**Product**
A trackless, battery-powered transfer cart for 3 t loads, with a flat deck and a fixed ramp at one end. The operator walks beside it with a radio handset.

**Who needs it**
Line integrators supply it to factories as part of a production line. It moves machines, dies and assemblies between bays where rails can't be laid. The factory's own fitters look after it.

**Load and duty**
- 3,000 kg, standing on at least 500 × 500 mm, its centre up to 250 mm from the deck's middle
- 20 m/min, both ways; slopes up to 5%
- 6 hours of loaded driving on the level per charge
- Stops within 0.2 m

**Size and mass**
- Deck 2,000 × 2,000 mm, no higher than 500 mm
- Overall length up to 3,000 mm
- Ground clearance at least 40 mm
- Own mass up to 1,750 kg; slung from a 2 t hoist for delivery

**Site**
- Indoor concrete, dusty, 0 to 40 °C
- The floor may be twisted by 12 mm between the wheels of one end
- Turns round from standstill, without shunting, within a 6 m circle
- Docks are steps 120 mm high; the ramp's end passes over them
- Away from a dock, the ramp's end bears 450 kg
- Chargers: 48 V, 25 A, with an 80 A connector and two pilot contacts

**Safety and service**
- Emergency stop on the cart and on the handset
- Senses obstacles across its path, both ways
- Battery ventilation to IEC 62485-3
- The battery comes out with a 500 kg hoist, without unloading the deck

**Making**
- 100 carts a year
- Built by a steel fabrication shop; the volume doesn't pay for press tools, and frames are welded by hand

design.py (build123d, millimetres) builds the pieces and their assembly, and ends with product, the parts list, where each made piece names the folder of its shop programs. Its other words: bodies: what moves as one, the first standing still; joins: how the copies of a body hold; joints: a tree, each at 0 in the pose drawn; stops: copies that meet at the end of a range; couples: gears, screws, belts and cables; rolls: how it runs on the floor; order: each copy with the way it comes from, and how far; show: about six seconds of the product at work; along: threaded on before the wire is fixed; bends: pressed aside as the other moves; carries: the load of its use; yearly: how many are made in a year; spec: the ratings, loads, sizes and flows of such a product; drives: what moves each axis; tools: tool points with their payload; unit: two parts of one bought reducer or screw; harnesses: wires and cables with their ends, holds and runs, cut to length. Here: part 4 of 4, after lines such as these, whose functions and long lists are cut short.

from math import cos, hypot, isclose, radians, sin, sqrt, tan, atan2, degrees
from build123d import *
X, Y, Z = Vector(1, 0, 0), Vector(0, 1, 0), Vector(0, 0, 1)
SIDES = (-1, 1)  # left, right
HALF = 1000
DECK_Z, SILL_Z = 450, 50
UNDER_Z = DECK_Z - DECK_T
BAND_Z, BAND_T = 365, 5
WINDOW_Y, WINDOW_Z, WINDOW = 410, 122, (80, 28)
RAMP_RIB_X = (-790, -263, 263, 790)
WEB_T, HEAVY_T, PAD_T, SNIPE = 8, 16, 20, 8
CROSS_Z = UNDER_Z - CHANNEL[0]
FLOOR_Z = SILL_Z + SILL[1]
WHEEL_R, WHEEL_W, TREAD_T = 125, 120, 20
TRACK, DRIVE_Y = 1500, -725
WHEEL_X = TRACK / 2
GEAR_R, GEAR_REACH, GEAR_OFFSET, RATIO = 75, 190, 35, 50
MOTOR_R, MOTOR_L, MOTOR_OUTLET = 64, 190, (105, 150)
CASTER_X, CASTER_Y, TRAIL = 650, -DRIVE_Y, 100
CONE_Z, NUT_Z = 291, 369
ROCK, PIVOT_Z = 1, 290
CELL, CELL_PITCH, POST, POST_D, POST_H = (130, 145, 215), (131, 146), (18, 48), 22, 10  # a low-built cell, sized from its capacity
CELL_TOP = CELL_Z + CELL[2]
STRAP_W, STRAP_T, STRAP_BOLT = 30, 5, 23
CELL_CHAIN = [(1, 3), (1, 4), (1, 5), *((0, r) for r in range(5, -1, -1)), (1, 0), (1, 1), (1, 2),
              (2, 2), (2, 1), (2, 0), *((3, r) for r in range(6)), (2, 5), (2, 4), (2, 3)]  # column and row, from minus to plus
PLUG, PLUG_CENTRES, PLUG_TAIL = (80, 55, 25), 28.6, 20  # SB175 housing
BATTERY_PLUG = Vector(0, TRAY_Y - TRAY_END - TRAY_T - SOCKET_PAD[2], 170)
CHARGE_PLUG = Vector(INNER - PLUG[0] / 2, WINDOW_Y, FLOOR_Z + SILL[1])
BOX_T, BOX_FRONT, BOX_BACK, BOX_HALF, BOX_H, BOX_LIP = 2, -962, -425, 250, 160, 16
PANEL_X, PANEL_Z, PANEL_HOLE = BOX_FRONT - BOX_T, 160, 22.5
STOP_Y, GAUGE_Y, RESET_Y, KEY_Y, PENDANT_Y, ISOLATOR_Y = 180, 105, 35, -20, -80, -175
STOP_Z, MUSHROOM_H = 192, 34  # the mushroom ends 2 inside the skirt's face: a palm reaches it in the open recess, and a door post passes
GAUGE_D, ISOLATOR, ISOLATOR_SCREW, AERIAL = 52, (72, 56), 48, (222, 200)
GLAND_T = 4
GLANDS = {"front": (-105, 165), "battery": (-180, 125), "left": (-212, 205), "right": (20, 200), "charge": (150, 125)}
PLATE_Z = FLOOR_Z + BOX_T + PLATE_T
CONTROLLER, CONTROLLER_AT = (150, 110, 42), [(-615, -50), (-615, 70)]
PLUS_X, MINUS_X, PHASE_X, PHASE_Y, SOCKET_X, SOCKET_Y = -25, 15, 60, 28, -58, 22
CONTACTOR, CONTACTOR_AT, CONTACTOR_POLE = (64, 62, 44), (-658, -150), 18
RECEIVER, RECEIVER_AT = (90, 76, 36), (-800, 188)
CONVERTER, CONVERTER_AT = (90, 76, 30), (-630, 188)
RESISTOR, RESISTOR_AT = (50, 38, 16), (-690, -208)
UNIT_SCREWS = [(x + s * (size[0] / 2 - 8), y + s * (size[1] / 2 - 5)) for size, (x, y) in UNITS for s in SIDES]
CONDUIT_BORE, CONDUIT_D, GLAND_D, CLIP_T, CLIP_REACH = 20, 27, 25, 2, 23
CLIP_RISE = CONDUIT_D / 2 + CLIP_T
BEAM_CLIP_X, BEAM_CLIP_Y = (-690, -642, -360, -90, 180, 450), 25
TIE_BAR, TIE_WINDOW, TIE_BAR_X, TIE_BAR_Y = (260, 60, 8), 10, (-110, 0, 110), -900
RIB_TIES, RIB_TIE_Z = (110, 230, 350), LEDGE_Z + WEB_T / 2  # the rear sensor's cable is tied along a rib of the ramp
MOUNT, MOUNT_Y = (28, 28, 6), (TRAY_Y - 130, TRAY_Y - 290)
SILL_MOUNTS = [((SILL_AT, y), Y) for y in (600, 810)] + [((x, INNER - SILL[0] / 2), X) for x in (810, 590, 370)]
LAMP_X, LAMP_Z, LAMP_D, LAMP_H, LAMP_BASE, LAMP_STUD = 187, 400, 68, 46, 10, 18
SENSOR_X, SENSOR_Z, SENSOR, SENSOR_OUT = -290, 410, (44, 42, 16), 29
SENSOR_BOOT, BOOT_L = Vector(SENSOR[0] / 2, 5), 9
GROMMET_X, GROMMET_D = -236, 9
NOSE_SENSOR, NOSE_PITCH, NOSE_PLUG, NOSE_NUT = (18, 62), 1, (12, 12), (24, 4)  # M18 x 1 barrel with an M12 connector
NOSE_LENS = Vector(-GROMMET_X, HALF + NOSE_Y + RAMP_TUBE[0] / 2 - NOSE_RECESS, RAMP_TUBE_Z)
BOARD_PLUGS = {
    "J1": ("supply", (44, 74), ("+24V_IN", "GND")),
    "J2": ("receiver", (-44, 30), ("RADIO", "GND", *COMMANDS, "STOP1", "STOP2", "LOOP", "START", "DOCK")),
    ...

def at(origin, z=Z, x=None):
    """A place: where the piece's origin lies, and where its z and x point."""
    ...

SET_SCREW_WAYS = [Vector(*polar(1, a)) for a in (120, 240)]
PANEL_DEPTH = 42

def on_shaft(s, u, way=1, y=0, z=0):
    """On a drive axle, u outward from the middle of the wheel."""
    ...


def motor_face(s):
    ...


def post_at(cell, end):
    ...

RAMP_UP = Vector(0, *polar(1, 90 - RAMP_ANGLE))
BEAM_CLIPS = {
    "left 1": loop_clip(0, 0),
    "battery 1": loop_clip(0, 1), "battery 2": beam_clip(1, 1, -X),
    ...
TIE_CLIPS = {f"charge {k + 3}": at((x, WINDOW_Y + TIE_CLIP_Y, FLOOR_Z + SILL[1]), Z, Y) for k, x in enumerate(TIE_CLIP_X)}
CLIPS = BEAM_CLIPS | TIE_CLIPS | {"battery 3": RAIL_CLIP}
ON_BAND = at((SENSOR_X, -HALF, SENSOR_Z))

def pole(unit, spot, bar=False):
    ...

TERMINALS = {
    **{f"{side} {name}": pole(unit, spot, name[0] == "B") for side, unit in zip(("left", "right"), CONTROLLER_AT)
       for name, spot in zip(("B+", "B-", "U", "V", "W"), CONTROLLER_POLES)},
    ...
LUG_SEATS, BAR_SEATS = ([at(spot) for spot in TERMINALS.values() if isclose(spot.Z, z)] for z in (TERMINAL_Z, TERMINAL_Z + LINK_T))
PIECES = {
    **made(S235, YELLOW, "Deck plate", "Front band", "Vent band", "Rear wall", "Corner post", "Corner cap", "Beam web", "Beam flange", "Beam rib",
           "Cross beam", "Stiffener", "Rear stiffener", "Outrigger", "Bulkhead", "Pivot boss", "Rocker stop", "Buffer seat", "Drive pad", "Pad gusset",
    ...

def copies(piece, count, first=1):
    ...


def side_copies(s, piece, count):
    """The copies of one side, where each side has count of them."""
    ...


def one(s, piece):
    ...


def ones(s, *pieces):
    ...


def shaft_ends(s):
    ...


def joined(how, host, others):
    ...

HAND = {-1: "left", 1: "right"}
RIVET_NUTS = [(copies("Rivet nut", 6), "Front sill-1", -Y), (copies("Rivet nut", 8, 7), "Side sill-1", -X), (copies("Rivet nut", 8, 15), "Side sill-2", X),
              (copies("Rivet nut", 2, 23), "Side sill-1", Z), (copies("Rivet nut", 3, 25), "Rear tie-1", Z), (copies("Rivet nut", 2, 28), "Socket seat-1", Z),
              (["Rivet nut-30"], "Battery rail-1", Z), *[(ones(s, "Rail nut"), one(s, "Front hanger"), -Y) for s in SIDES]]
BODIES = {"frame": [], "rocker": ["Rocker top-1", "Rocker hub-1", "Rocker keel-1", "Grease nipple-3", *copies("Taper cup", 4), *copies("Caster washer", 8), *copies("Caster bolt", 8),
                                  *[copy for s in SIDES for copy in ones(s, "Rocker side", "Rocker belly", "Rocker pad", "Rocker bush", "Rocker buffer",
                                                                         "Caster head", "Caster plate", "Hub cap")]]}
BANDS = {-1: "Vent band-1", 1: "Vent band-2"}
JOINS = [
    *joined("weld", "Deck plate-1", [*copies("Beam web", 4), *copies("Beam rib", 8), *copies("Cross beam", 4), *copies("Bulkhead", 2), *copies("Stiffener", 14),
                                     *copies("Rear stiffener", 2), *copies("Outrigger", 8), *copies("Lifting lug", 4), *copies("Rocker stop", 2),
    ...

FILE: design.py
for s in SIDES:
    inner_web, outer_web, caster_tread = one(s, "Beam web"), f"Beam web-{3 + (s > 0)}", f"Tread-{3 + (s > 0)}"
    plates, washers, bolts = shaft_ends(s)
    BODIES |= {
        f"{HAND[s]} wheel": [*ones(s, "Drive shaft", "Drive core", "Tread", "Wheel key", "Reducer key", "Wheel spacer", "Reducer output"),
                             *side_copies(s, "Pillow insert", 2), *side_copies(s, "Set screw", 4), *plates[:2], *washers[:2], *bolts[:2]],
        f"{HAND[s]} rotor": ones(s, "Motor rotor", "Motor key", "Reducer input", "Brake disc", "Motor fan"),
        f"{HAND[s]} fork": [*ones(s, "Fork crown", "Kingpin", "Dust seal", "Grease nipple", "Lock nut", "Caster axle", "Inner spacer"), *side_copies(s, "Taper cone", 2),
                            *side_copies(s, "Fork leg", 2), *side_copies(s, "Outer spacer", 2), *side_copies(s, "Wheel bearing inner", 2), plates[2], washers[2], bolts[2]],
        f"{HAND[s]} caster wheel": [one(s, "Caster core"), caster_tread, *side_copies(s, "Wheel bearing outer", 2)],
    }
    JOINS += [
        *joined("weld", inner_web, [*side_copies(s, "Beam rib", 4), one(s, "Beam flange"), *copies("Cross beam", 4), *copies("Bulkhead", 2), *side_copies(s, "Pad gusset", 2)]),
        *joined("weld", outer_web, [one(s, "Beam flange"), *side_copies(s, "Outrigger", 4), *side_copies(s, "Lifting lug", 2)]),
        [one(s, "Rear stiffener"), "Bulkhead-2", "weld"],
        *[[piece, bulkhead, "weld"] for piece in ones(s, "Rocker stop", "Buffer seat") for bulkhead in copies("Bulkhead", 2)],
        *joined("weld", one(s, "Drive pad"), [one(s, "Beam flange"), *side_copies(s, "Pad gusset", 2)]),
        *joined("weld", BANDS[s], [*side_copies(s, "Outrigger", 4), *side_copies(s, "Lifting lug", 2), *side_copies(s, "Corner post", 2),
                                   *side_copies(s, "Seam tab", 2), *copies("Skirt tab", 4, 7 + 2 * s)]),
        *joined("weld", one(s, "Side sill"), [*copies("Corner cap", 2, 6 + s), *side_copies(s, "Floor tie", 2)]),
        *joined("weld", one(s, "Battery rail"), [*side_copies(s, "Hanger", 2), one(s, "Front hanger"), *side_copies(s, "Floor tie", 2)]),
        *joined("weld", one(s, "Tray track"), [*side_copies(s, "Hanger", 2), one(s, "Front hanger")]),
        [*ones(s, "Tray guide", "Front hanger"), "weld"],
        *[[hanger, beam, "weld"] for hanger, beam in zip(side_copies(s, "Hanger", 2), ("Cross beam-2", "Cross beam-4"))],
        *joined("weld", one(s, "Ramp cheek"), [one(s, "Ramp ledge"), side_copies(s, "Corner post", 2)[1]]),
        *joined("weld", one(s, "Ramp ledge"), [one(s, "Ramp runner")]),
        *joined("weld", one(s, "Bracket top"), [*side_copies(s, "Bracket web", 2), *side_copies(s, "Bracket end", 2), *side_copies(s, "Torque lug", 2)]),
        *[[web, other, "weld"] for web, foot in zip(side_copies(s, "Bracket web", 2), side_copies(s, "Bracket foot", 2)) for other in (foot, *side_copies(s, "Bracket end", 2))],
        *joined("press", one(s, "Drive pad"), side_copies(s, "Unit dowel", 2)),
        *[[dowel, side_copies(s, "Bracket foot", 2)[k // 2], "press"] for k, dowel in enumerate(side_copies(s, "Block dowel", 4))],
        [*ones(s, "Tread", "Drive core"), "overmould"], [caster_tread, one(s, "Caster core"), "overmould"],
        [*ones(s, "Arm bush", "Torque arm"), "press"],
        *joined("weld", one(s, "Fork crown"), [one(s, "Kingpin"), *side_copies(s, "Fork leg", 2)]),
        [*ones(s, "Dust seal", "Kingpin"), "press"],  # the V-ring is stretched on
        [*ones(s, "Caster head", "Caster plate"), "weld"],  # all round, on the underside only: the top lies flat on the rocker's pad
        *joined("press", one(s, "Caster head"), [*side_copies(s, "Taper cup", 2), one(s, "Hub cap")]),
        *joined("press", one(s, "Caster core"), side_copies(s, "Wheel bearing outer", 2)),
    ]


# ======== Order of assembly

def put(what, way=None, travel=60):
    step = {"put": [what] if isinstance(what, str) else list(what)}
    return step if way is None else step | {"from": list(way), "travel": travel}


def lead(what, *moves):
    return put(what) | {"path": [list(move) for move in moves]}


def group(name, *steps):
    return {"group": name, "steps": list(steps)}


def drive_unit(s):
    side, out = HAND[s], X * s
    blocks = list(zip(side_copies(s, "Pillow block", 2), side_copies(s, "Pillow insert", 2)))
    plates, washers, bolts = shaft_ends(s)
    return [
        group(f"{side} bracket", put(one(s, "Bracket top")), put(side_copies(s, "Bracket web", 2), -Z), put(side_copies(s, "Bracket end", 2), -Z, 100),
              put(side_copies(s, "Bracket foot", 2), -Z), put(side_copies(s, "Torque lug", 2), -Z, 100), put(side_copies(s, "Block dowel", 4), -Z)),
        group(f"{side} drive wheel", put(one(s, "Drive core")), put(one(s, "Tread")) | {"in_place": "poured"}),
        group(f"{side} motor", put(ones(s, "Motor stator", "Motor rotor", "Brake disc", "Brake magnet", "Brake lever", "Motor fan", "Motor cowl")),
              put(one(s, "Motor key"), Z, 120)),
        group(f"{side} arm", put(one(s, "Torque arm")), put(one(s, "Arm bush"), out)),
        group(f"{side} gear motor", put(ones(s, "Reducer case", "Reducer output", "Reducer input")), put(f"@{side} motor", Y, 80),
              put(side_copies(s, "Motor washer", 4), Y), put(side_copies(s, "Motor screw", 4), Y),
              put(f"@{side} arm", out), put(side_copies(s, "Arm washer", 4), out), put(side_copies(s, "Arm bolt", 4), out)),
        group(f"{side} drive unit", put(one(s, "Drive shaft")), put(one(s, "Wheel key"), Z), put(f"@{side} drive wheel", out, 220),
              put(one(s, "Wheel spacer"), out, 100), put(blocks[1], out, 100), put(blocks[0], -out, 260), put(plates[0], out), put(washers[0], out), put(bolts[0], out),
              *[put(screw, (on_shaft(s, 0, e) * at((0, 0, 0), way, Z)).z_axis.direction, 20)
                for screw, (e, way) in zip(side_copies(s, "Set screw", 4), [(e, way) for e in SIDES for way in SET_SCREW_WAYS])],
              put(one(s, "Reducer key"), Z), put(f"@{side} gear motor", -out, 200), put(plates[1], -out), put(washers[1], -out), put(bolts[1], -out),
              put(f"@{side} bracket", Z, 160), put(side_copies(s, "Block washer", 4), -Z), put(side_copies(s, "Block bolt", 4), -Z),
              put(one(s, "Bush bolt"), -out, 120), put(one(s, "Bush nut"), out)),
        put(side_copies(s, "Unit dowel", 2), -Z), put(f"@{side} drive unit", -Z, 320), put(side_copies(s, "Unit washer", 8), -Z), put(side_copies(s, "Unit bolt", 8), -Z),
    ]


def caster(s):
    side, out, cups = HAND[s], X * s, side_copies(s, "Taper cup", 2)
    bearings = list(zip(side_copies(s, "Wheel bearing outer", 2), side_copies(s, "Wheel bearing inner", 2)))
    return [
        group(f"{side} idler", put(one(s, "Caster core")), put(f"Tread-{3 + (s > 0)}") | {"in_place": "poured"},
              put(bearings[0], -out), put(one(s, "Inner spacer"), out, 130), put(bearings[1], out)),
        group(f"{side} head", put(one(s, "Caster head")), put(one(s, "Caster plate"), -Z), put(cups[0], -Z), put(cups[1], Z)),
        group(f"{side} caster", put(one(s, "Fork crown")), put(one(s, "Kingpin"), Z), put(side_copies(s, "Fork leg", 2), -Z),
              put(one(s, "Dust seal"), Z, 120), put(side_copies(s, "Taper cone", 2)[0], Z, 120), put(one(s, "Grease nipple"), -Z),
              put(f"@{side} idler", -Z, 200), put(side_copies(s, "Outer spacer", 2), -Z, 170), put(one(s, "Caster axle"), -out, 200),
              *[put(ends[2], out) for ends in shaft_ends(s)]),
    ]


FRAME_STEPS = [
    put("Deck plate-1"), put(copies("Beam web", 2), -Z), put(copies("Beam rib", 8), -Z, 220), put(copies("Beam web", 2, 3), -Z, 220),
    *[step for k in range(1, 5) for step in (put(f"Cross beam-{k}", -Z, 220), lead([f"Stiffener-{k + row}" for row in (1, 6, 10)], Y * 50, -Z * 220))],
    put([*copies("Rocker stop", 2), *copies("Buffer seat", 2), *copies("Loop bar", 2)], -Z, 220),
    put(copies("Bulkhead", 2), -Z, 220), put("Pivot boss-1", -Y), put("Pivot boss-2", Y),
    put(["Stiffener-1", "Stiffener-6", *copies("Rear stiffener", 2), *copies("Outrigger", 8), *copies("Lifting lug", 4), *copies("Pad gusset", 4), "Tie bar-1"], -Z, 220),
    put(copies("Beam flange", 2), -Z, 150), put(copies("Drive pad", 2), -Z, 150),
    put("Front band-1", -Y), put("Rear wall-1", Y), *[put(BANDS[s], X * s) for s in SIDES],
    put(copies("Corner post", 4), -Z, 420), put([*copies("Skirt tab", 12), *copies("Seam tab", 5)], -Z, 340),
    put(copies("Corner cap", 4), Z), put(copies("Corner cap", 4, 5), -Z), put([*copies("Hanger", 4), *copies("Front hanger", 2)], -Z, 420),
    put(copies("Tray track", 2), -Z, 150), put([*copies("Tray guide", 2), *copies("Box guide", 2)], -Z, 150),
    put(["Front sill-1", *copies("Side sill", 2), "Rear sill-1"], -Z), put(copies("Battery rail", 2), -Z), put([*copies("Floor tie", 4), *copies("Roller lug", 2)], -Z),
    put("Rear tie-1", -X, 2000), put("Socket seat-1", X, 100), lead(copies("Box cleat", 2), Z * 10, Y * 60, -X * 60, -Z * 150),
    put([*copies("Ramp rib", 4), *copies("Ramp cheek", 2)], Y), put("Ramp lip-1", -Z), put("Ramp plate-1", RAMP_UP), put(copies("Ramp ledge", 2), -Z, 100),
    put(copies("Ramp runner", 2), -Z, 100), put("Nose tube-1", -Z),
    *[put(nuts, way, 30) for nuts, _, way in RIVET_NUTS], put(copies("Tie mount", 2, 3), X), lead(copies("Tie mount", 3, 5), -Y * 45, -Z * 100),
]
ROCKER_STEPS = [
    group("rocker", put("Rocker hub-1"), put("Rocker side-1", -Y, 100), put("Rocker side-2", Y, 100), put(copies("Rocker pad", 2), -Z), put("Rocker top-1", Z),
          put("Rocker keel-1", -Z), put(copies("Rocker belly", 2), -Z), put("Rocker bush-1", -Y), put("Rocker bush-2", Y), put("Grease nipple-3", -Z),
          put("@left head", -Z, 100), put("@right head", -Z, 100), put(copies("Caster washer", 8), -Z), put(copies("Caster bolt", 8), -Z),
          put("@left caster", -Z, 130), put("@right caster", -Z, 130), put(["Taper cone-2", "Taper cone-4"], Z, 80), put(copies("Lock nut", 2), Z),
          put([*copies("Hub cap", 2), *copies("Rocker buffer", 2)], Z)),
    put("@rocker", -Z, 420), put("Rocker pin-1", -Y, 310), lead("Keeper plate-1", Z * 10, -Y * 50, -Z * 400),
    put(copies("Keeper washer", 2), -Y), put(copies("Keeper bolt", 2), -Y),
]
BOX_STEPS = [
    group("control box", put("Box body-1"), put("Control panel-1", -X), put("Gland plate-1", X), put(copies("Plate stud", 4), -Z), put(copies("Clinch nut", 4), X, 20),
          put("Box handle-1", -X), put(copies("Handle screw", 2), X, 30), put("Back plate-1", Z, 180), put(copies("Plate nut", 4), Z),
          put([*copies("Motor controller", 2), "Contactor-1", "Main fuse-1", "Fuse block-1", "Receiver-1", "Converter-1", "Precharge resistor-1",
               *copies("Board pillar", 6)], Z, 180),
          put(copies("Foot screw", len(UNIT_SCREWS)), Z), put(["Control board-1", "Plus bar-1", "Minus bar-1"], Z, 180), put(copies("Board screw", 6), Z),
          put(["Stop button-1", "Charge gauge-1", "Reset button-1", "Key switch-1", "Pendant socket-1", "Isolator-1", "Aerial-1"], -X, 100),
          put([*copies("Panel nut", 4), "Gauge nut-1", "Aerial nut-1"], X, 50), put(copies("Panel screw", 2, 3), -X), put(copies("Conduit gland", len(GLANDS)), X),
          put(copies("Gland nut", len(GLANDS)), -X, 30),
          put([*copies("Terminal bolt", len(LUG_SEATS)), *copies("Bar bolt with spring washer", len(BAR_SEATS))], Z)),
    put("@control box", -X, 650), lead(copies("Box screw", 2), Z * 20, -X * 80), lead(copies("Guide bolt", 2), Z * 40, -X * 220),
]
FITTING_STEPS = [
    put(["Lamp base-1", "Lamp dome-1"], -Y), lead("Lamp nut-1", Y * 70, -Z * 420),
    put(["Sensor bracket-1", "Grommet-1"], -Y), put(copies("Bracket screw", 2), -Y), put("Obstacle sensor-1", -Z),
    put(copies("Sensor screw", 2), -Z), lead(copies("Sensor nut", 2), Z * 20, X * 80, -Z * 150),
    put("Grommet-2", Y), *[lead(what, -Y * 60, -Z * 100) for what in ("Ramp sensor-1", "Ramp sensor nut-1")],
    put("Charge socket-1", X, 100), put(copies("Socket screw", 2, 3), Z, 40),
    *[lead(f"{piece}-{k + 1}", -Z * 50, -X * 8, Y * -clip.position.Y, X * -clip.position.X, -Z * 320)
      for k, clip in enumerate(BEAM_CLIPS.values()) for piece in ("Conduit clip", "Clip screw")],
    *[lead(what, Z * 50, Y * 80, -Z * 200) for what in (copies("Conduit clip", len(TIE_CLIPS), len(BEAM_CLIPS) + 1), copies("Long clip screw", len(TIE_CLIPS)))],
    *[lead(what, Z * 40, -Y * 300) for what in (f"Conduit clip-{len(CLIPS)}", f"Long clip screw-{len(TIE_CLIPS) + 1}")],
]
BATTERY_STEPS = [
    put(copies("Roller nut", 2), -Z), *[put(one(s, "Tray roller"), X * -s) for s in SIDES],
    group("battery", put("Battery tray-1"), put(copies("Tray end", 2), Z, 240), put(["Socket pad-1", "Pull bar-1"], -Y), put(copies("Roller pad", 2), Y),
          *[step for s in SIDES for step in (put(f"Tray roller-{3 + (s > 0)}", X * s), put(f"Roller nut-{3 + (s > 0)}", X * -s))], put(copies("Cell", len(CELL_CHAIN)), Z, 240),
          put(copies("Cell strap", 2), Z), put(copies("Tray bolt", 4), Z), *[lead(copies("Strap nut", 4)[e > 0::2], -Z * 20, Y * (80 * e)) for e in SIDES],
          put([*copies("Cell link", 17), "Battery fuse-1", *copies("Row link", 5), *copies("Tie mount", 2)], Z),
          put("Power socket-1", -Y), put(copies("Socket screw", 2), -Y), put(copies("Post bolt", 2 * len(CELL_CHAIN)), Z)),
    put("@battery", -Y, 1100), put(copies("Tray bolt", 2, 5), -Y), lead(copies("Track bolt", 2), Z * 70, -Y * 350), put(copies("Track nut", 2), -Z),
]
COVER_STEPS = [
    put("Box lid-1", -X, 600), put(copies("Panel screw", 2), -X), put(copies("Front skirt", 2), -Y),
    put([*copies("Wheel skirt", 2), "Panel skirt-1"], -X), put(["Wheel skirt-3", "Socket skirt-1", "Middle skirt-1"], X),
    *[put(copies(screw, count, first), way) for screw in ("Skirt screw", "Sill screw") for count, first, way in ((6, 1, -Y), (8, 7, -X), (8, 15, X))],
    group("handset", put(["Handset case-1", "Handset keypad-1"]), put(copies("Handset screw", 4), -Z)), put("@handset", Z),
]


# ======== Wiring
# 48 V traction rail: battery with its own 125 A fuse, 60 A, through the 80 A fuse, the isolator and the contactor to the plus bar of both motor controllers.
# A resistor across the contactor fills their capacitors before it closes.
# 48 V control rail: 5 A fuse and key switch, 2 A, to the converter and the charge gauge. Charging: socket, 25 A, through the 30 A fuse.
# 24 V rail: converter, 3 A, to the control board, which makes its own 5 V and feeds the controllers' logic; a 1 A fuse guards lamp, sensors, pendant and pilot.
# Contactor: coil on J7.1 and J7.2. Its auxiliary contact is fed from that fuse on J7.3, ahead of the stop circuit, and returns 24 V on J7.4 while the contactor is open.
# Motors: phases and Hall sensors to their own controller, brakes to relay K2, all in the left and right motor conduits.
# Lamp (transistor Q2) and front sensor: front conduit. Rear sensor: charging conduit. A sensor's output is on while the way is clear, so a broken wire stops the cart.
# Docking: while the DOCK button of handset or pendant is held, the rear sensor is passed over and the cart reverses at 3 m/min only, with the sounder on.
# Receiver and pendant share five 24 V inputs. The pendant socket's cap feeds the receiver (1-9) and passes its stop (2-3); a pendant cuts both, and has its own stop (2-4).
# Stop button, radio or pendant stop and the charger's pilot relay K3 lie in series with relay K1, and each breaks the feed of the contactor's coil and both brakes.
# Spiral wrap guards the battery's leads from the edges of the cell strap, the tray's end and the pull bar, and the lamp's cable from those of the tie bar.

FREE = {
    "battery leads": (330, 225, 163, 425),
    "battery cable": (93, 215, 55, 515, 241, 680, 455),
    "fuse lead": (280,),
    "isolator lead": (72,),
    "contactor lead": (67,),
    "precharge": (70, 130),
    "left motor": (190, 215, 240, 320, 440, 53, 490, 334),
    "right motor": (115, 125, 140, 255, 355, 53, 500, 485, 272, 272, 272, 520),
    "front": (430, 325, 115, 115, 140, 285, 40, 503, 335, 580, 102),
    "charging": (525, 190, 340, 55, 300, 215, 290, 225, 225, 180, 120, 125, 125, 115, 515, 201, 610, 428, 428, 152, 110),
    "control supply": (155, 180, 410, 245),
    "board supply": (190,),
    "receiver": (220,),
    "aerial": (165,),
    "pendant": (170,),
    "buttons": (170, 150),
    "contactor coil": (205,),
    "left command": (155,),
    "right command": (145,),
}  # cut lengths of each harness between its ends and holds


def end(on, by, spot, out, **more):
    return {"on": on, "by": by, "at": list(Vector(spot)), "out": list(out), **more}


def lug(terminal, out):
    unit = terminal.split()[0]
    on = {"left": "Motor controller-1", "right": "Motor controller-2", "contactor": "Contactor-1", "fuse": "Main fuse-1",
          "block": "Fuse block-1", "isolator": "Isolator-1"}[unit]
    return end("Minus bar-1" if terminal.endswith("B-") else on, "ring M6", TERMINALS[terminal], out, row=list(Z))


def on_board(ref):
    return {"board": "Control board-1", "ref": ref, "keyed": "coding pins"}


def panel_end(on, y, dz=0, by="screw", pitch=5):
    return end(on, by, (PANEL_X + PANEL_DEPTH, y, PANEL_Z + dz), X, row=list(Y), pitch=pitch)


def unit_top(size, spot, u=0, v=0):
    return spot[0] + u, spot[1] + v, PLATE_Z + size[2]


def controller_socket(s, v, **more):
    return end(one(s, "Motor controller"), "Micro-Fit 2x3", pole(CONTROLLER_AT[s > 0], (SOCKET_X, v)), Z, row=list(Y), keyed="coded housings", **more)


def loose(spot, along):
    return {"at": list(Vector(spot)), "along": list(along)}


def conduit_holds(name, fork=True):
    """The gland of a conduit, the fork just inside it, and its clips."""
    y, z = GLANDS[name]
    holds = {"gland": {"by": f"Conduit gland-{list(GLANDS).index(name) + 1}", **loose((BOX_BACK + GLAND_T + 14, y, z), X)}}
    if fork:
        holds["fork"] = loose((BOX_BACK - 35, y, z), X)
    for k, (label, clip) in enumerate(CLIPS.items()):
        if label.startswith(name):
            holds["clip" + label[-1]] = {"by": f"Conduit clip-{k + 1}", **loose((clip * Pos(CLIP_REACH, 0, CLIP_RISE)).position, clip.y_axis.direction)}
    return holds


def service_loop(name):
    """From the gland up and back over the box to the first clip."""
    (y, z), top = GLANDS[name], Vector(conduit_holds(name)["clip1"]["at"])
    return ["gland", (BOX_BACK + 85, y, z + 12), (BOX_BACK + 125, (y + top.Y) / 2, (z + top.Z) / 2), (BOX_BACK + 60, top.Y, top.Z - 8), "clip1"]


def harness(name, ends, runs, wires=(), cables=(), holds=None, conduit=None, after="Terminal bolt-1", cover=None, bare=()):
    """runs and conduit: ends, holds and points in turn; the cut lengths are filled in from FREE. Runs that end at one of bare get no cover."""
    lengths = iter(FREE.get(name, ()))

    def measured(run):
        way = []
        for stop in run[:-1]:
            way += [stop, next(lengths, 0)] if isinstance(stop, str) else [list(stop)]
        return way + [run[-1]]

    runs = [{"via": measured(run), "cover": cover} if cover and run[-1] not in bare else measured(run) for run in runs]
    runs += [{"via": measured(conduit), "cover": f"conduit {CONDUIT_BORE}"}] if conduit else []
    return {"name": name, "after": after, "ends": ends, "holds": holds or {}, "runs": runs, "wires": list(wires), "cables": list(cables)}


def power_lead(name, net, a, b, *points):
    return harness(name, {"a": a, "b": b}, [["a", *points, "b"]], [[net, "a.1", "b.1", "25 mm2 red flex", TRACTION_AMPS]])


def board_wires(ref, far, pins=None):
    """One wire from each of these pins of a board plug to the far end's pins in turn."""
    colour = {"+24V": "red", "+24V_IN": "red", "+24V_OUT": "red", "RADIO": "red", "SAFE": "orange", "GND": "black"}
    nets, wires = BOARD_PLUGS[ref][2], []
    for k, pin in enumerate(pins or range(1, len(nets) + 1)):
        net, amps = nets[pin - 1], PIN_AMPS.get(ref, {}).get(pin, 0.1)
        wires.append([net, f"board.{pin}", f"{far}.{k + 1}", f"{0.75 if amps > 0.1 else 0.5} mm2 {colour.get(net, 'blue')}", amps])
    return wires


def cable(kind, a, b, cores, **more):
    return {"kind": kind, "from": a, "to": b, "cores": [[net, str(p), str(q), colour, amps] for net, p, q, colour, amps in cores], **more}


def sensor_cable(net):
    return cable("3x0.34 cable", "board", "sensor", [("+24V_OUT", 3, 1, "brown", 0.05), ("GND", 4, 3, "blue", 0.05), (net, 5, 4, "black", 0.01)], d=4)


def on_mount(number, spot, along):
    return {"tie": f"Tie mount-{number}", **loose(spot, along)}


def motor_harness(s, hall_way, brake_way, conduit):
    side, mark = HAND[s], HAND[s][0].upper()
    outlet = motor_face(s) + (s * MOTOR_OUTLET[0], MOTOR_OUTLET[1], 0)
    halls = zip(("HALL+", "HALL-", "HALL_A", "HALL_B", "HALL_C"), ("red", "black", "yellow", "green", "blue"))
    return harness(
        f"{side} motor",
        {**{phase: lug(f"{side} {phase}", X) for phase in "UVW"}, "hall": controller_socket(s, -SOCKET_Y), "board": on_board("J9" if s > 0 else "J8"),
         "motor": end(one(s, "Motor stator"), "lead", outlet, Y, pitch=0)},
        [*([phase, "fork"] for phase in "UVW"), ["hall", *hall_way, "fork"], ["board", *brake_way, "fork"], ["fork", "gland"]],
        [[f"{phase}_{mark}", f"{phase}.1", f"motor.{k + 1}", f"6 mm2 {colour}", 24] for k, (phase, colour) in enumerate(zip("UVW", ("yellow", "green", "blue")))],
        [cable("5x0.25 screened cable", "hall", "motor", [(f"{net}_{mark}", k + 1, k + 4, colour, 0.02) for k, (net, colour) in enumerate(halls)]),
         cable("2x0.75 cable", "board", "motor", [(f"BRAKE_{mark}", 1, 9, "brown", 1.1), ("GND", 2, 10, "black", 1.1)])],
        conduit_holds(side), [*service_loop(side), *conduit, "motor"], BOX_HOME)


TRACTION_AMPS, CHARGE_AMPS, CONTROL_AMPS, LOOP_AMPS = 60, 25, 2, 2.7
PIN_AMPS = {ref: dict.fromkeys(pins, amps) for ref, pins, amps in (
    ("J1", (1, 2), 3), ("J2", (7, 8), LOOP_AMPS), ("J3", (2, 3, 4), LOOP_AMPS), ("J4", (1, 2), LOOP_AMPS), ("J7", (1, 2), 0.4))}
BOX_HOME = "Box screw-1"
PLUG_MID = BATTERY_PLUG - Y * (PLUG[2] / 2)
TIE_AT = TIE_BAR_Y + TIE_BAR[2] / 2 + 3.5

HARNESSES = [
    harness("battery leads",
            {"minus": end("Cell-1", "ring M8", post_at(CELL_CHAIN[0], -1), X, row=list(Z)),
             "plus": end("Cell-24", "ring M8", post_at(CELL_CHAIN[-1], -1), X, row=list(Z)),
             "socket": end("Power socket-1", "lead", PLUG_MID + X * (PLUG[0] / 2), X, row=list(Z), pitch=22)},
            [["minus", (-20, -440, 315), (47, -449, 312), (105, -452, 316), (133, -490, 322), "tie1"], ["plus", (125, -440, 325), "tie1"],
             ["tie1", "tie2", (131, -905, 330), (131, -938, 295), (128, -930, 220), (95, -918, 174), "socket"]],
            [["BAT+", "plus.1", "socket.1", "25 mm2 red flex", TRACTION_AMPS], ["BAT-", "minus.1", "socket.2", "25 mm2 black flex", TRACTION_AMPS]],
            holds={f"tie{k + 1}": on_mount(k + 1, (CELL_PITCH[0], y, CELL_TOP + STRAP_T + MOUNT[2] + 9), Y) for k, y in enumerate(MOUNT_Y)},
            after="Post bolt-1", cover="spiral"),
    harness("battery cable",
            {"fuse": lug("fuse in", X), "minus": lug("left B-", -Y), "plug": end("Power socket-1", "SB175", PLUG_MID - X * (PLUG[0] / 2), -X, row=list(Z))},
            [["fuse", "fork"], ["minus", (-580, -125, 146), (-520, -160, 132), "fork"], ["fork", "gland"]],
            [["BAT+", "fuse.1", "plug.1", "25 mm2 red flex", TRACTION_AMPS], ["BAT-", "minus.1", "plug.2", "25 mm2 black flex", TRACTION_AMPS]],
            holds=conduit_holds("battery"), after="Tray bolt-5",
            conduit=[*service_loop("battery"), (-650, -194, 346), "clip2", (-640, -450, 320), (-520, -530, 297), (-400, -600, 230), "clip3",
                     (-375, -900, 125), (-335, -966, 165), (-255, -966, 170), "plug"]),
    power_lead("fuse lead", "FUSED", lug("fuse out", -X), lug("isolator in", X)),
    power_lead("isolator lead", "+48V", lug("isolator out", X), lug("block in", -X)),
    power_lead("contactor lead", "+48V", lug("block out", X), lug("contactor in", -X)),
    harness("precharge", {"in": lug("contactor in", -Y), "out": lug("contactor out", -Y) | {"on": "Plus bar-1"},
                          "resistor": end("Precharge resistor-1", "solder", unit_top(RESISTOR, RESISTOR_AT), Z, row=list(X), pitch=30)},
            [["in", "resistor"], ["out", (-650, -215, 150), "resistor"]],
            [["+48V", "in.1", "resistor.1", "1 mm2 red", 0.2], ["B+", "out.1", "resistor.2", "1 mm2 red", 0.2]]),
    motor_harness(-1, [(-650, -95, 205), (-560, -190, 212)], [(-715, -5, 180), (-620, -110, 220), (-540, -200, 215)], [(-630, -250, 322), (-630, -295, 240)]),
    motor_harness(1, [(-640, 44, 198), (-560, 28, 203)], [(-720, 45, 185), (-620, 15, 212)],
                  [(-648, 28, 346), "clip2", "clip3", "clip4", "clip5", (595, -110, 315), (628, -240, 195)]),
    harness("front",
            {"board": on_board("J10") | {"fitted_in_place": True}, "lamp": end("Lamp base-1", "screw", (LAMP_X, LAMP_STUD - HALF, LAMP_Z), Y, row=list(X), pitch=5),
             "sensor": end("Obstacle sensor-1", "lead", ON_BAND.position - Y * SENSOR_OUT + SENSOR_BOOT + X * BOOT_L, X, pitch=0)},
            [["board", (-725, -35, 185), (-620, -100, 185), "gland"], ["split", (-280, -870, 385), "tie1", "tie2", "tie3", (165, -910, 395), "lamp"],
             ["split", (-270, -880, 400), "grommet", "sensor"]],
            cables=[cable("2x0.5 cable", "board", "lamp", [("+24V_OUT", 1, 1, "red", 0.15), ("WARN_LOW", 2, 2, "black", 0.15)]), sensor_cable("FRONT_CLEAR")],
            holds={**conduit_holds("front", fork=False), "split": loose((BEAM_CLIP_X[2] + CLIP_REACH, -760, CROSS_Z - CLIP_RISE), Y),
                   "grommet": {"by": "Grommet-1", **loose((GROMMET_X, BAND_T / 2 - HALF, SENSOR_Z), Y)},
                   **{f"tie{k + 1}": {"tie": "Tie bar-1", **loose((x, TIE_AT, UNDER_Z - TIE_BAR[1] + TIE_BAR[2] / 2), X)} for k, x in enumerate(TIE_BAR_X)}},
            conduit=[*service_loop("front"), (-690, -150, 346), "clip2", (-685, -460, 355), (-560, -510, 355), (-400, -553, 350), "clip3", "split"], after=BOX_HOME,
            cover="spiral", bare=("gland", "sensor")),
    harness("charging",
            {"fuse": lug("block charge", X), "minus": lug("right B-", Y), "board": on_board("J11") | {"fitted_in_place": True},
             "sensor": end("Ramp sensor-1", "M12 4", NOSE_LENS - Y * (NOSE_SENSOR[1] + NOSE_PLUG[1]), -Y, fitted_in_place=True),
             "socket": end("Charge socket-1", "ferrule", CHARGE_PLUG + (-PLUG[0] / 2, 0, PLUG[2] / 2), -X, row=list(Y), pitch=10)},
            [["fuse", (-712, -85, 140), (-708, 100, 125), (-660, 140, 112), (-520, 145, 115), "fork"], ["minus", (-580, 130, 145), "fork"],
             ["board", (-715, 108, 165), (-560, 140, 165), "fork"], ["fork", "gland"],
             ["split", (900, 460, 122), (965, 520, 100), "tie1", "tie2", (940, 940, 90), "tie3", "tie4", "tie5", (265, 955, 120), "grommet",
              "rib1", "rib2", "rib3", "sensor"]],
            [["CHARGE+", "fuse.1", "socket.1", "10 mm2 red", CHARGE_AMPS], ["BAT-", "minus.1", "socket.4", "10 mm2 black", CHARGE_AMPS]],
            [cable("2x0.5 cable", "board", "socket", [("+24V_OUT", 1, 2, "red", 0.05), ("PILOT", 2, 3, "white", 0.05)]), sensor_cable("REAR_CLEAR")],
            {**conduit_holds("charge"), "split": loose((800, WINDOW_Y + 6, CHARGE_PLUG.Z + CLIP_RISE), X),
             "grommet": {"by": "Grommet-2", **loose((-GROMMET_X, HALF - BAND_T / 2, RIB_TIE_Z), Y)},
             **{f"rib{k + 1}": {"tie": "Ramp rib-3", **loose((RAMP_RIB_X[2] - WEB_T / 2 - 2.5, HALF + u, RIB_TIE_Z), Y)} for k, u in enumerate(RIB_TIES)},
             **{f"tie{k + 1}": on_mount(k + 3, (*spot, FLOOR_Z + MOUNT[2] + 2.5), along) for k, (spot, along) in enumerate(SILL_MOUNTS)}},
            [*service_loop("charge"), (-645, 185, 346), "clip2", (-625, 385, 320), (-480, 420, 230), (-340, 423, 145), "clip3", "clip4", "clip5", "split", "socket"], BOX_HOME),
    harness("control supply",
            {"fuse": lug("block control", -X), "key": panel_end("Key switch-1", KEY_Y), "gauge": panel_end("Charge gauge-1", GAUGE_Y),
             "converter": end("Converter-1", "screw", unit_top(CONVERTER, CONVERTER_AT, 25), Z, row=list(Y), pitch=8), "minus": lug("right B-", -Y)},
            [["fuse", (-870, -80, 150), "key"], ["key", (-880, 40, 185), "gauge"], ["gauge", (-860, 125, 200), (-640, 170, 200), "converter"],
             ["converter", (-600, 150, 180), (-590, 40, 180), "minus"]],
            [[net, a, b, f"1 mm2 {colour}", CONTROL_AMPS] for net, a, b, colour in (
                ("CONTROL+", "fuse.1", "key.1", "red"), ("KEYED+", "key.2", "gauge.1", "orange"), ("KEYED+", "gauge.1", "converter.1", "orange"),
                ("BAT-", "gauge.2", "converter.2", "black"), ("BAT-", "converter.2", "minus.1", "black"))]),
    harness("board supply", {"board": on_board("J1"), "converter": end("Converter-1", "screw", unit_top(CONVERTER, CONVERTER_AT, -25), Z, row=list(Y), pitch=8)},
            [["board", (-700, 150, 180), "converter"]], board_wires("J1", "converter")),
    harness("receiver", {"board": on_board("J2"), "receiver": end("Receiver-1", "Micro-Fit 2x6", unit_top(RECEIVER, RECEIVER_AT), Z, row=list(X))},
            [["board", (-812, 70, 175), (-803, 160, 175), "receiver"]], board_wires("J2", "receiver"), cover="spiral"),
    harness("aerial", {"aerial": end("Aerial-1", "lead", (PANEL_X + 12, *AERIAL), X), "receiver": end("Receiver-1", "SMA", unit_top(RECEIVER, RECEIVER_AT, -32, 14), Z)},
            [["aerial", (-855, 212, 190), "receiver"]], cables=[{"kind": "coax", "d": 2.8, "from": "aerial", "to": "receiver"}]),
    harness("pendant", {"board": on_board("J3"), "socket": panel_end("Pendant socket-1", PENDANT_Y, by="solder", pitch=2.4)},
            [["board", (-850, -45, 175), "socket"]], board_wires("J3", "socket"), cover="spiral"),
    harness("buttons", {"board": on_board("J4"), "stop": panel_end("Stop button-1", STOP_Y, STOP_Z - PANEL_Z), "reset": panel_end("Reset button-1", RESET_Y)},
            [["board", (-855, 145, 185), "stop"], ["board", (-855, 70, 165), "reset"]], board_wires("J4", "stop", (1, 2)) + board_wires("J4", "reset", (3, 4))),
    harness("contactor coil", {"board": on_board("J7"), "coil": end("Contactor-1", "screw", unit_top(CONTACTOR, CONTACTOR_AT, 0, 12), Z, row=list(X), pitch=8)},
            [["board", (-700, -90, 185), "coil"]], board_wires("J7", "coil"), cover="spiral"),
    *[harness(f"{HAND[s]} command", {"board": on_board(ref), "controller": controller_socket(s, SOCKET_Y)},
              [["board", (-707, y, 185), "controller"]], board_wires(ref, "controller")) for s, ref, y in ((-1, "J5", -2), (1, "J6", 85))],
]


# ======== Motion

# 1.2 kW at 1500 rpm is 7.6 N m; through 50:1 at 90% that is 340 N m. The controller caps the peak at the reducer's rating, and the speed at 20 m/min.
RATED_TORQUE, PEAK_TORQUE, WHEEL_SPEED = 340, 600, 153
PAYLOAD_KG = 3000
SHOW_RUN, SHOW_SWING = 800, 3 * TRAIL

JOINTS = [{"name": "rocker", "type": "hinge", "on": "frame", "moves": "rocker", "at": [0, CASTER_Y, PIVOT_Z], "axis": list(Y),
           "range": [-ROCK, ROCK], "holds_by": "load"}]  # the floor sets it
for s in SIDES:
    side = HAND[s]
    JOINTS += [
        {"name": f"{side} wheel", "type": "hinge", "on": "frame", "moves": f"{side} wheel", "at": [s * WHEEL_X, DRIVE_Y, WHEEL_R], "axis": list(X)},
        {"name": f"{side} rotor", "type": "hinge", "on": "frame", "moves": f"{side} rotor", "at": list(motor_face(s)), "axis": list(Y)},
        {"name": f"{side} swivel", "type": "hinge", "on": "rocker", "moves": f"{side} fork", "at": [s * CASTER_X, CASTER_Y, CONE_Z], "axis": list(Z)},
        {"name": f"{side} caster wheel", "type": "hinge", "on": f"{side} fork", "moves": f"{side} caster wheel",
         "at": [s * CASTER_X, CASTER_Y + TRAIL, WHEEL_R], "axis": list(X)},
    ]

product = {
    "name": "Trackless electric transfer cart, 3 t",
    "yearly": 100,
    "pieces": PIECES,
    "bodies": BODIES,
    "joins": JOINS,
    "joints": JOINTS,
    "stops": [{"joint": "rocker", "at": -s * ROCK, "between": ["Rocker top-1", one(s, "Rocker stop")]} for s in SIDES],
    "bends": [ones(s, "Rocker buffer", "Buffer seat") for s in SIDES],
    "couples": [{"follows": f"{HAND[s]} rotor", "drive": f"{HAND[s]} wheel", "ratio": -s * RATIO,
                 "between": ones(s, "Reducer input", "Reducer output"), "unit": True} for s in SIDES],
    "drives": [{"joint": f"{HAND[s]} wheel", "by": ones(s, "Motor stator", "Motor rotor"),
                "rated": RATED_TORQUE, "peak": PEAK_TORQUE, "speed": WHEEL_SPEED, "brake": True} for s in SIDES],
    "rolls": {"along": list(-Y), "wheels": [["left wheel", "Tread-1"], ["right wheel", "Tread-2"], ["left caster wheel", "Tread-3"], ["right caster wheel", "Tread-4"]]},
    "tools": [{"on": "Deck plate-1", "at": [0, 0, DECK_Z], "payload_kg": PAYLOAD_KG}],
    "carries": [{"on": ["Deck plate-1"], "newtons": round(PAYLOAD_KG * 9.81)}],  # spread over 500 x 500 or more, or on four feet
    "order": [*FRAME_STEPS, *drive_unit(-1), *drive_unit(1), *caster(-1), *caster(1), *ROCKER_STEPS, *FITTING_STEPS, *BOX_STEPS, *BATTERY_STEPS, *COVER_STEPS],
    "harnesses": HARNESSES,
    "show": [
        {"light": True, "seconds": 0.5},
        {"move": {"roll": SHOW_RUN}, "seconds": 2.5},
        {"move": {"roll": SHOW_RUN - SHOW_SWING, **{f"{HAND[s]} swivel": s * 180 for s in SIDES}}, "seconds": 0.9},
        {"move": {"roll": -SHOW_SWING}, "seconds": 2.5},
        {"move": {"roll": 0, **{f"{HAND[s]} swivel": 0 for s in SIDES}}, "seconds": 0.9},
    ],
    "spec": {"grams": 1540000,
             "volts": 48, "size": [2 * HALF, None, None]},
}
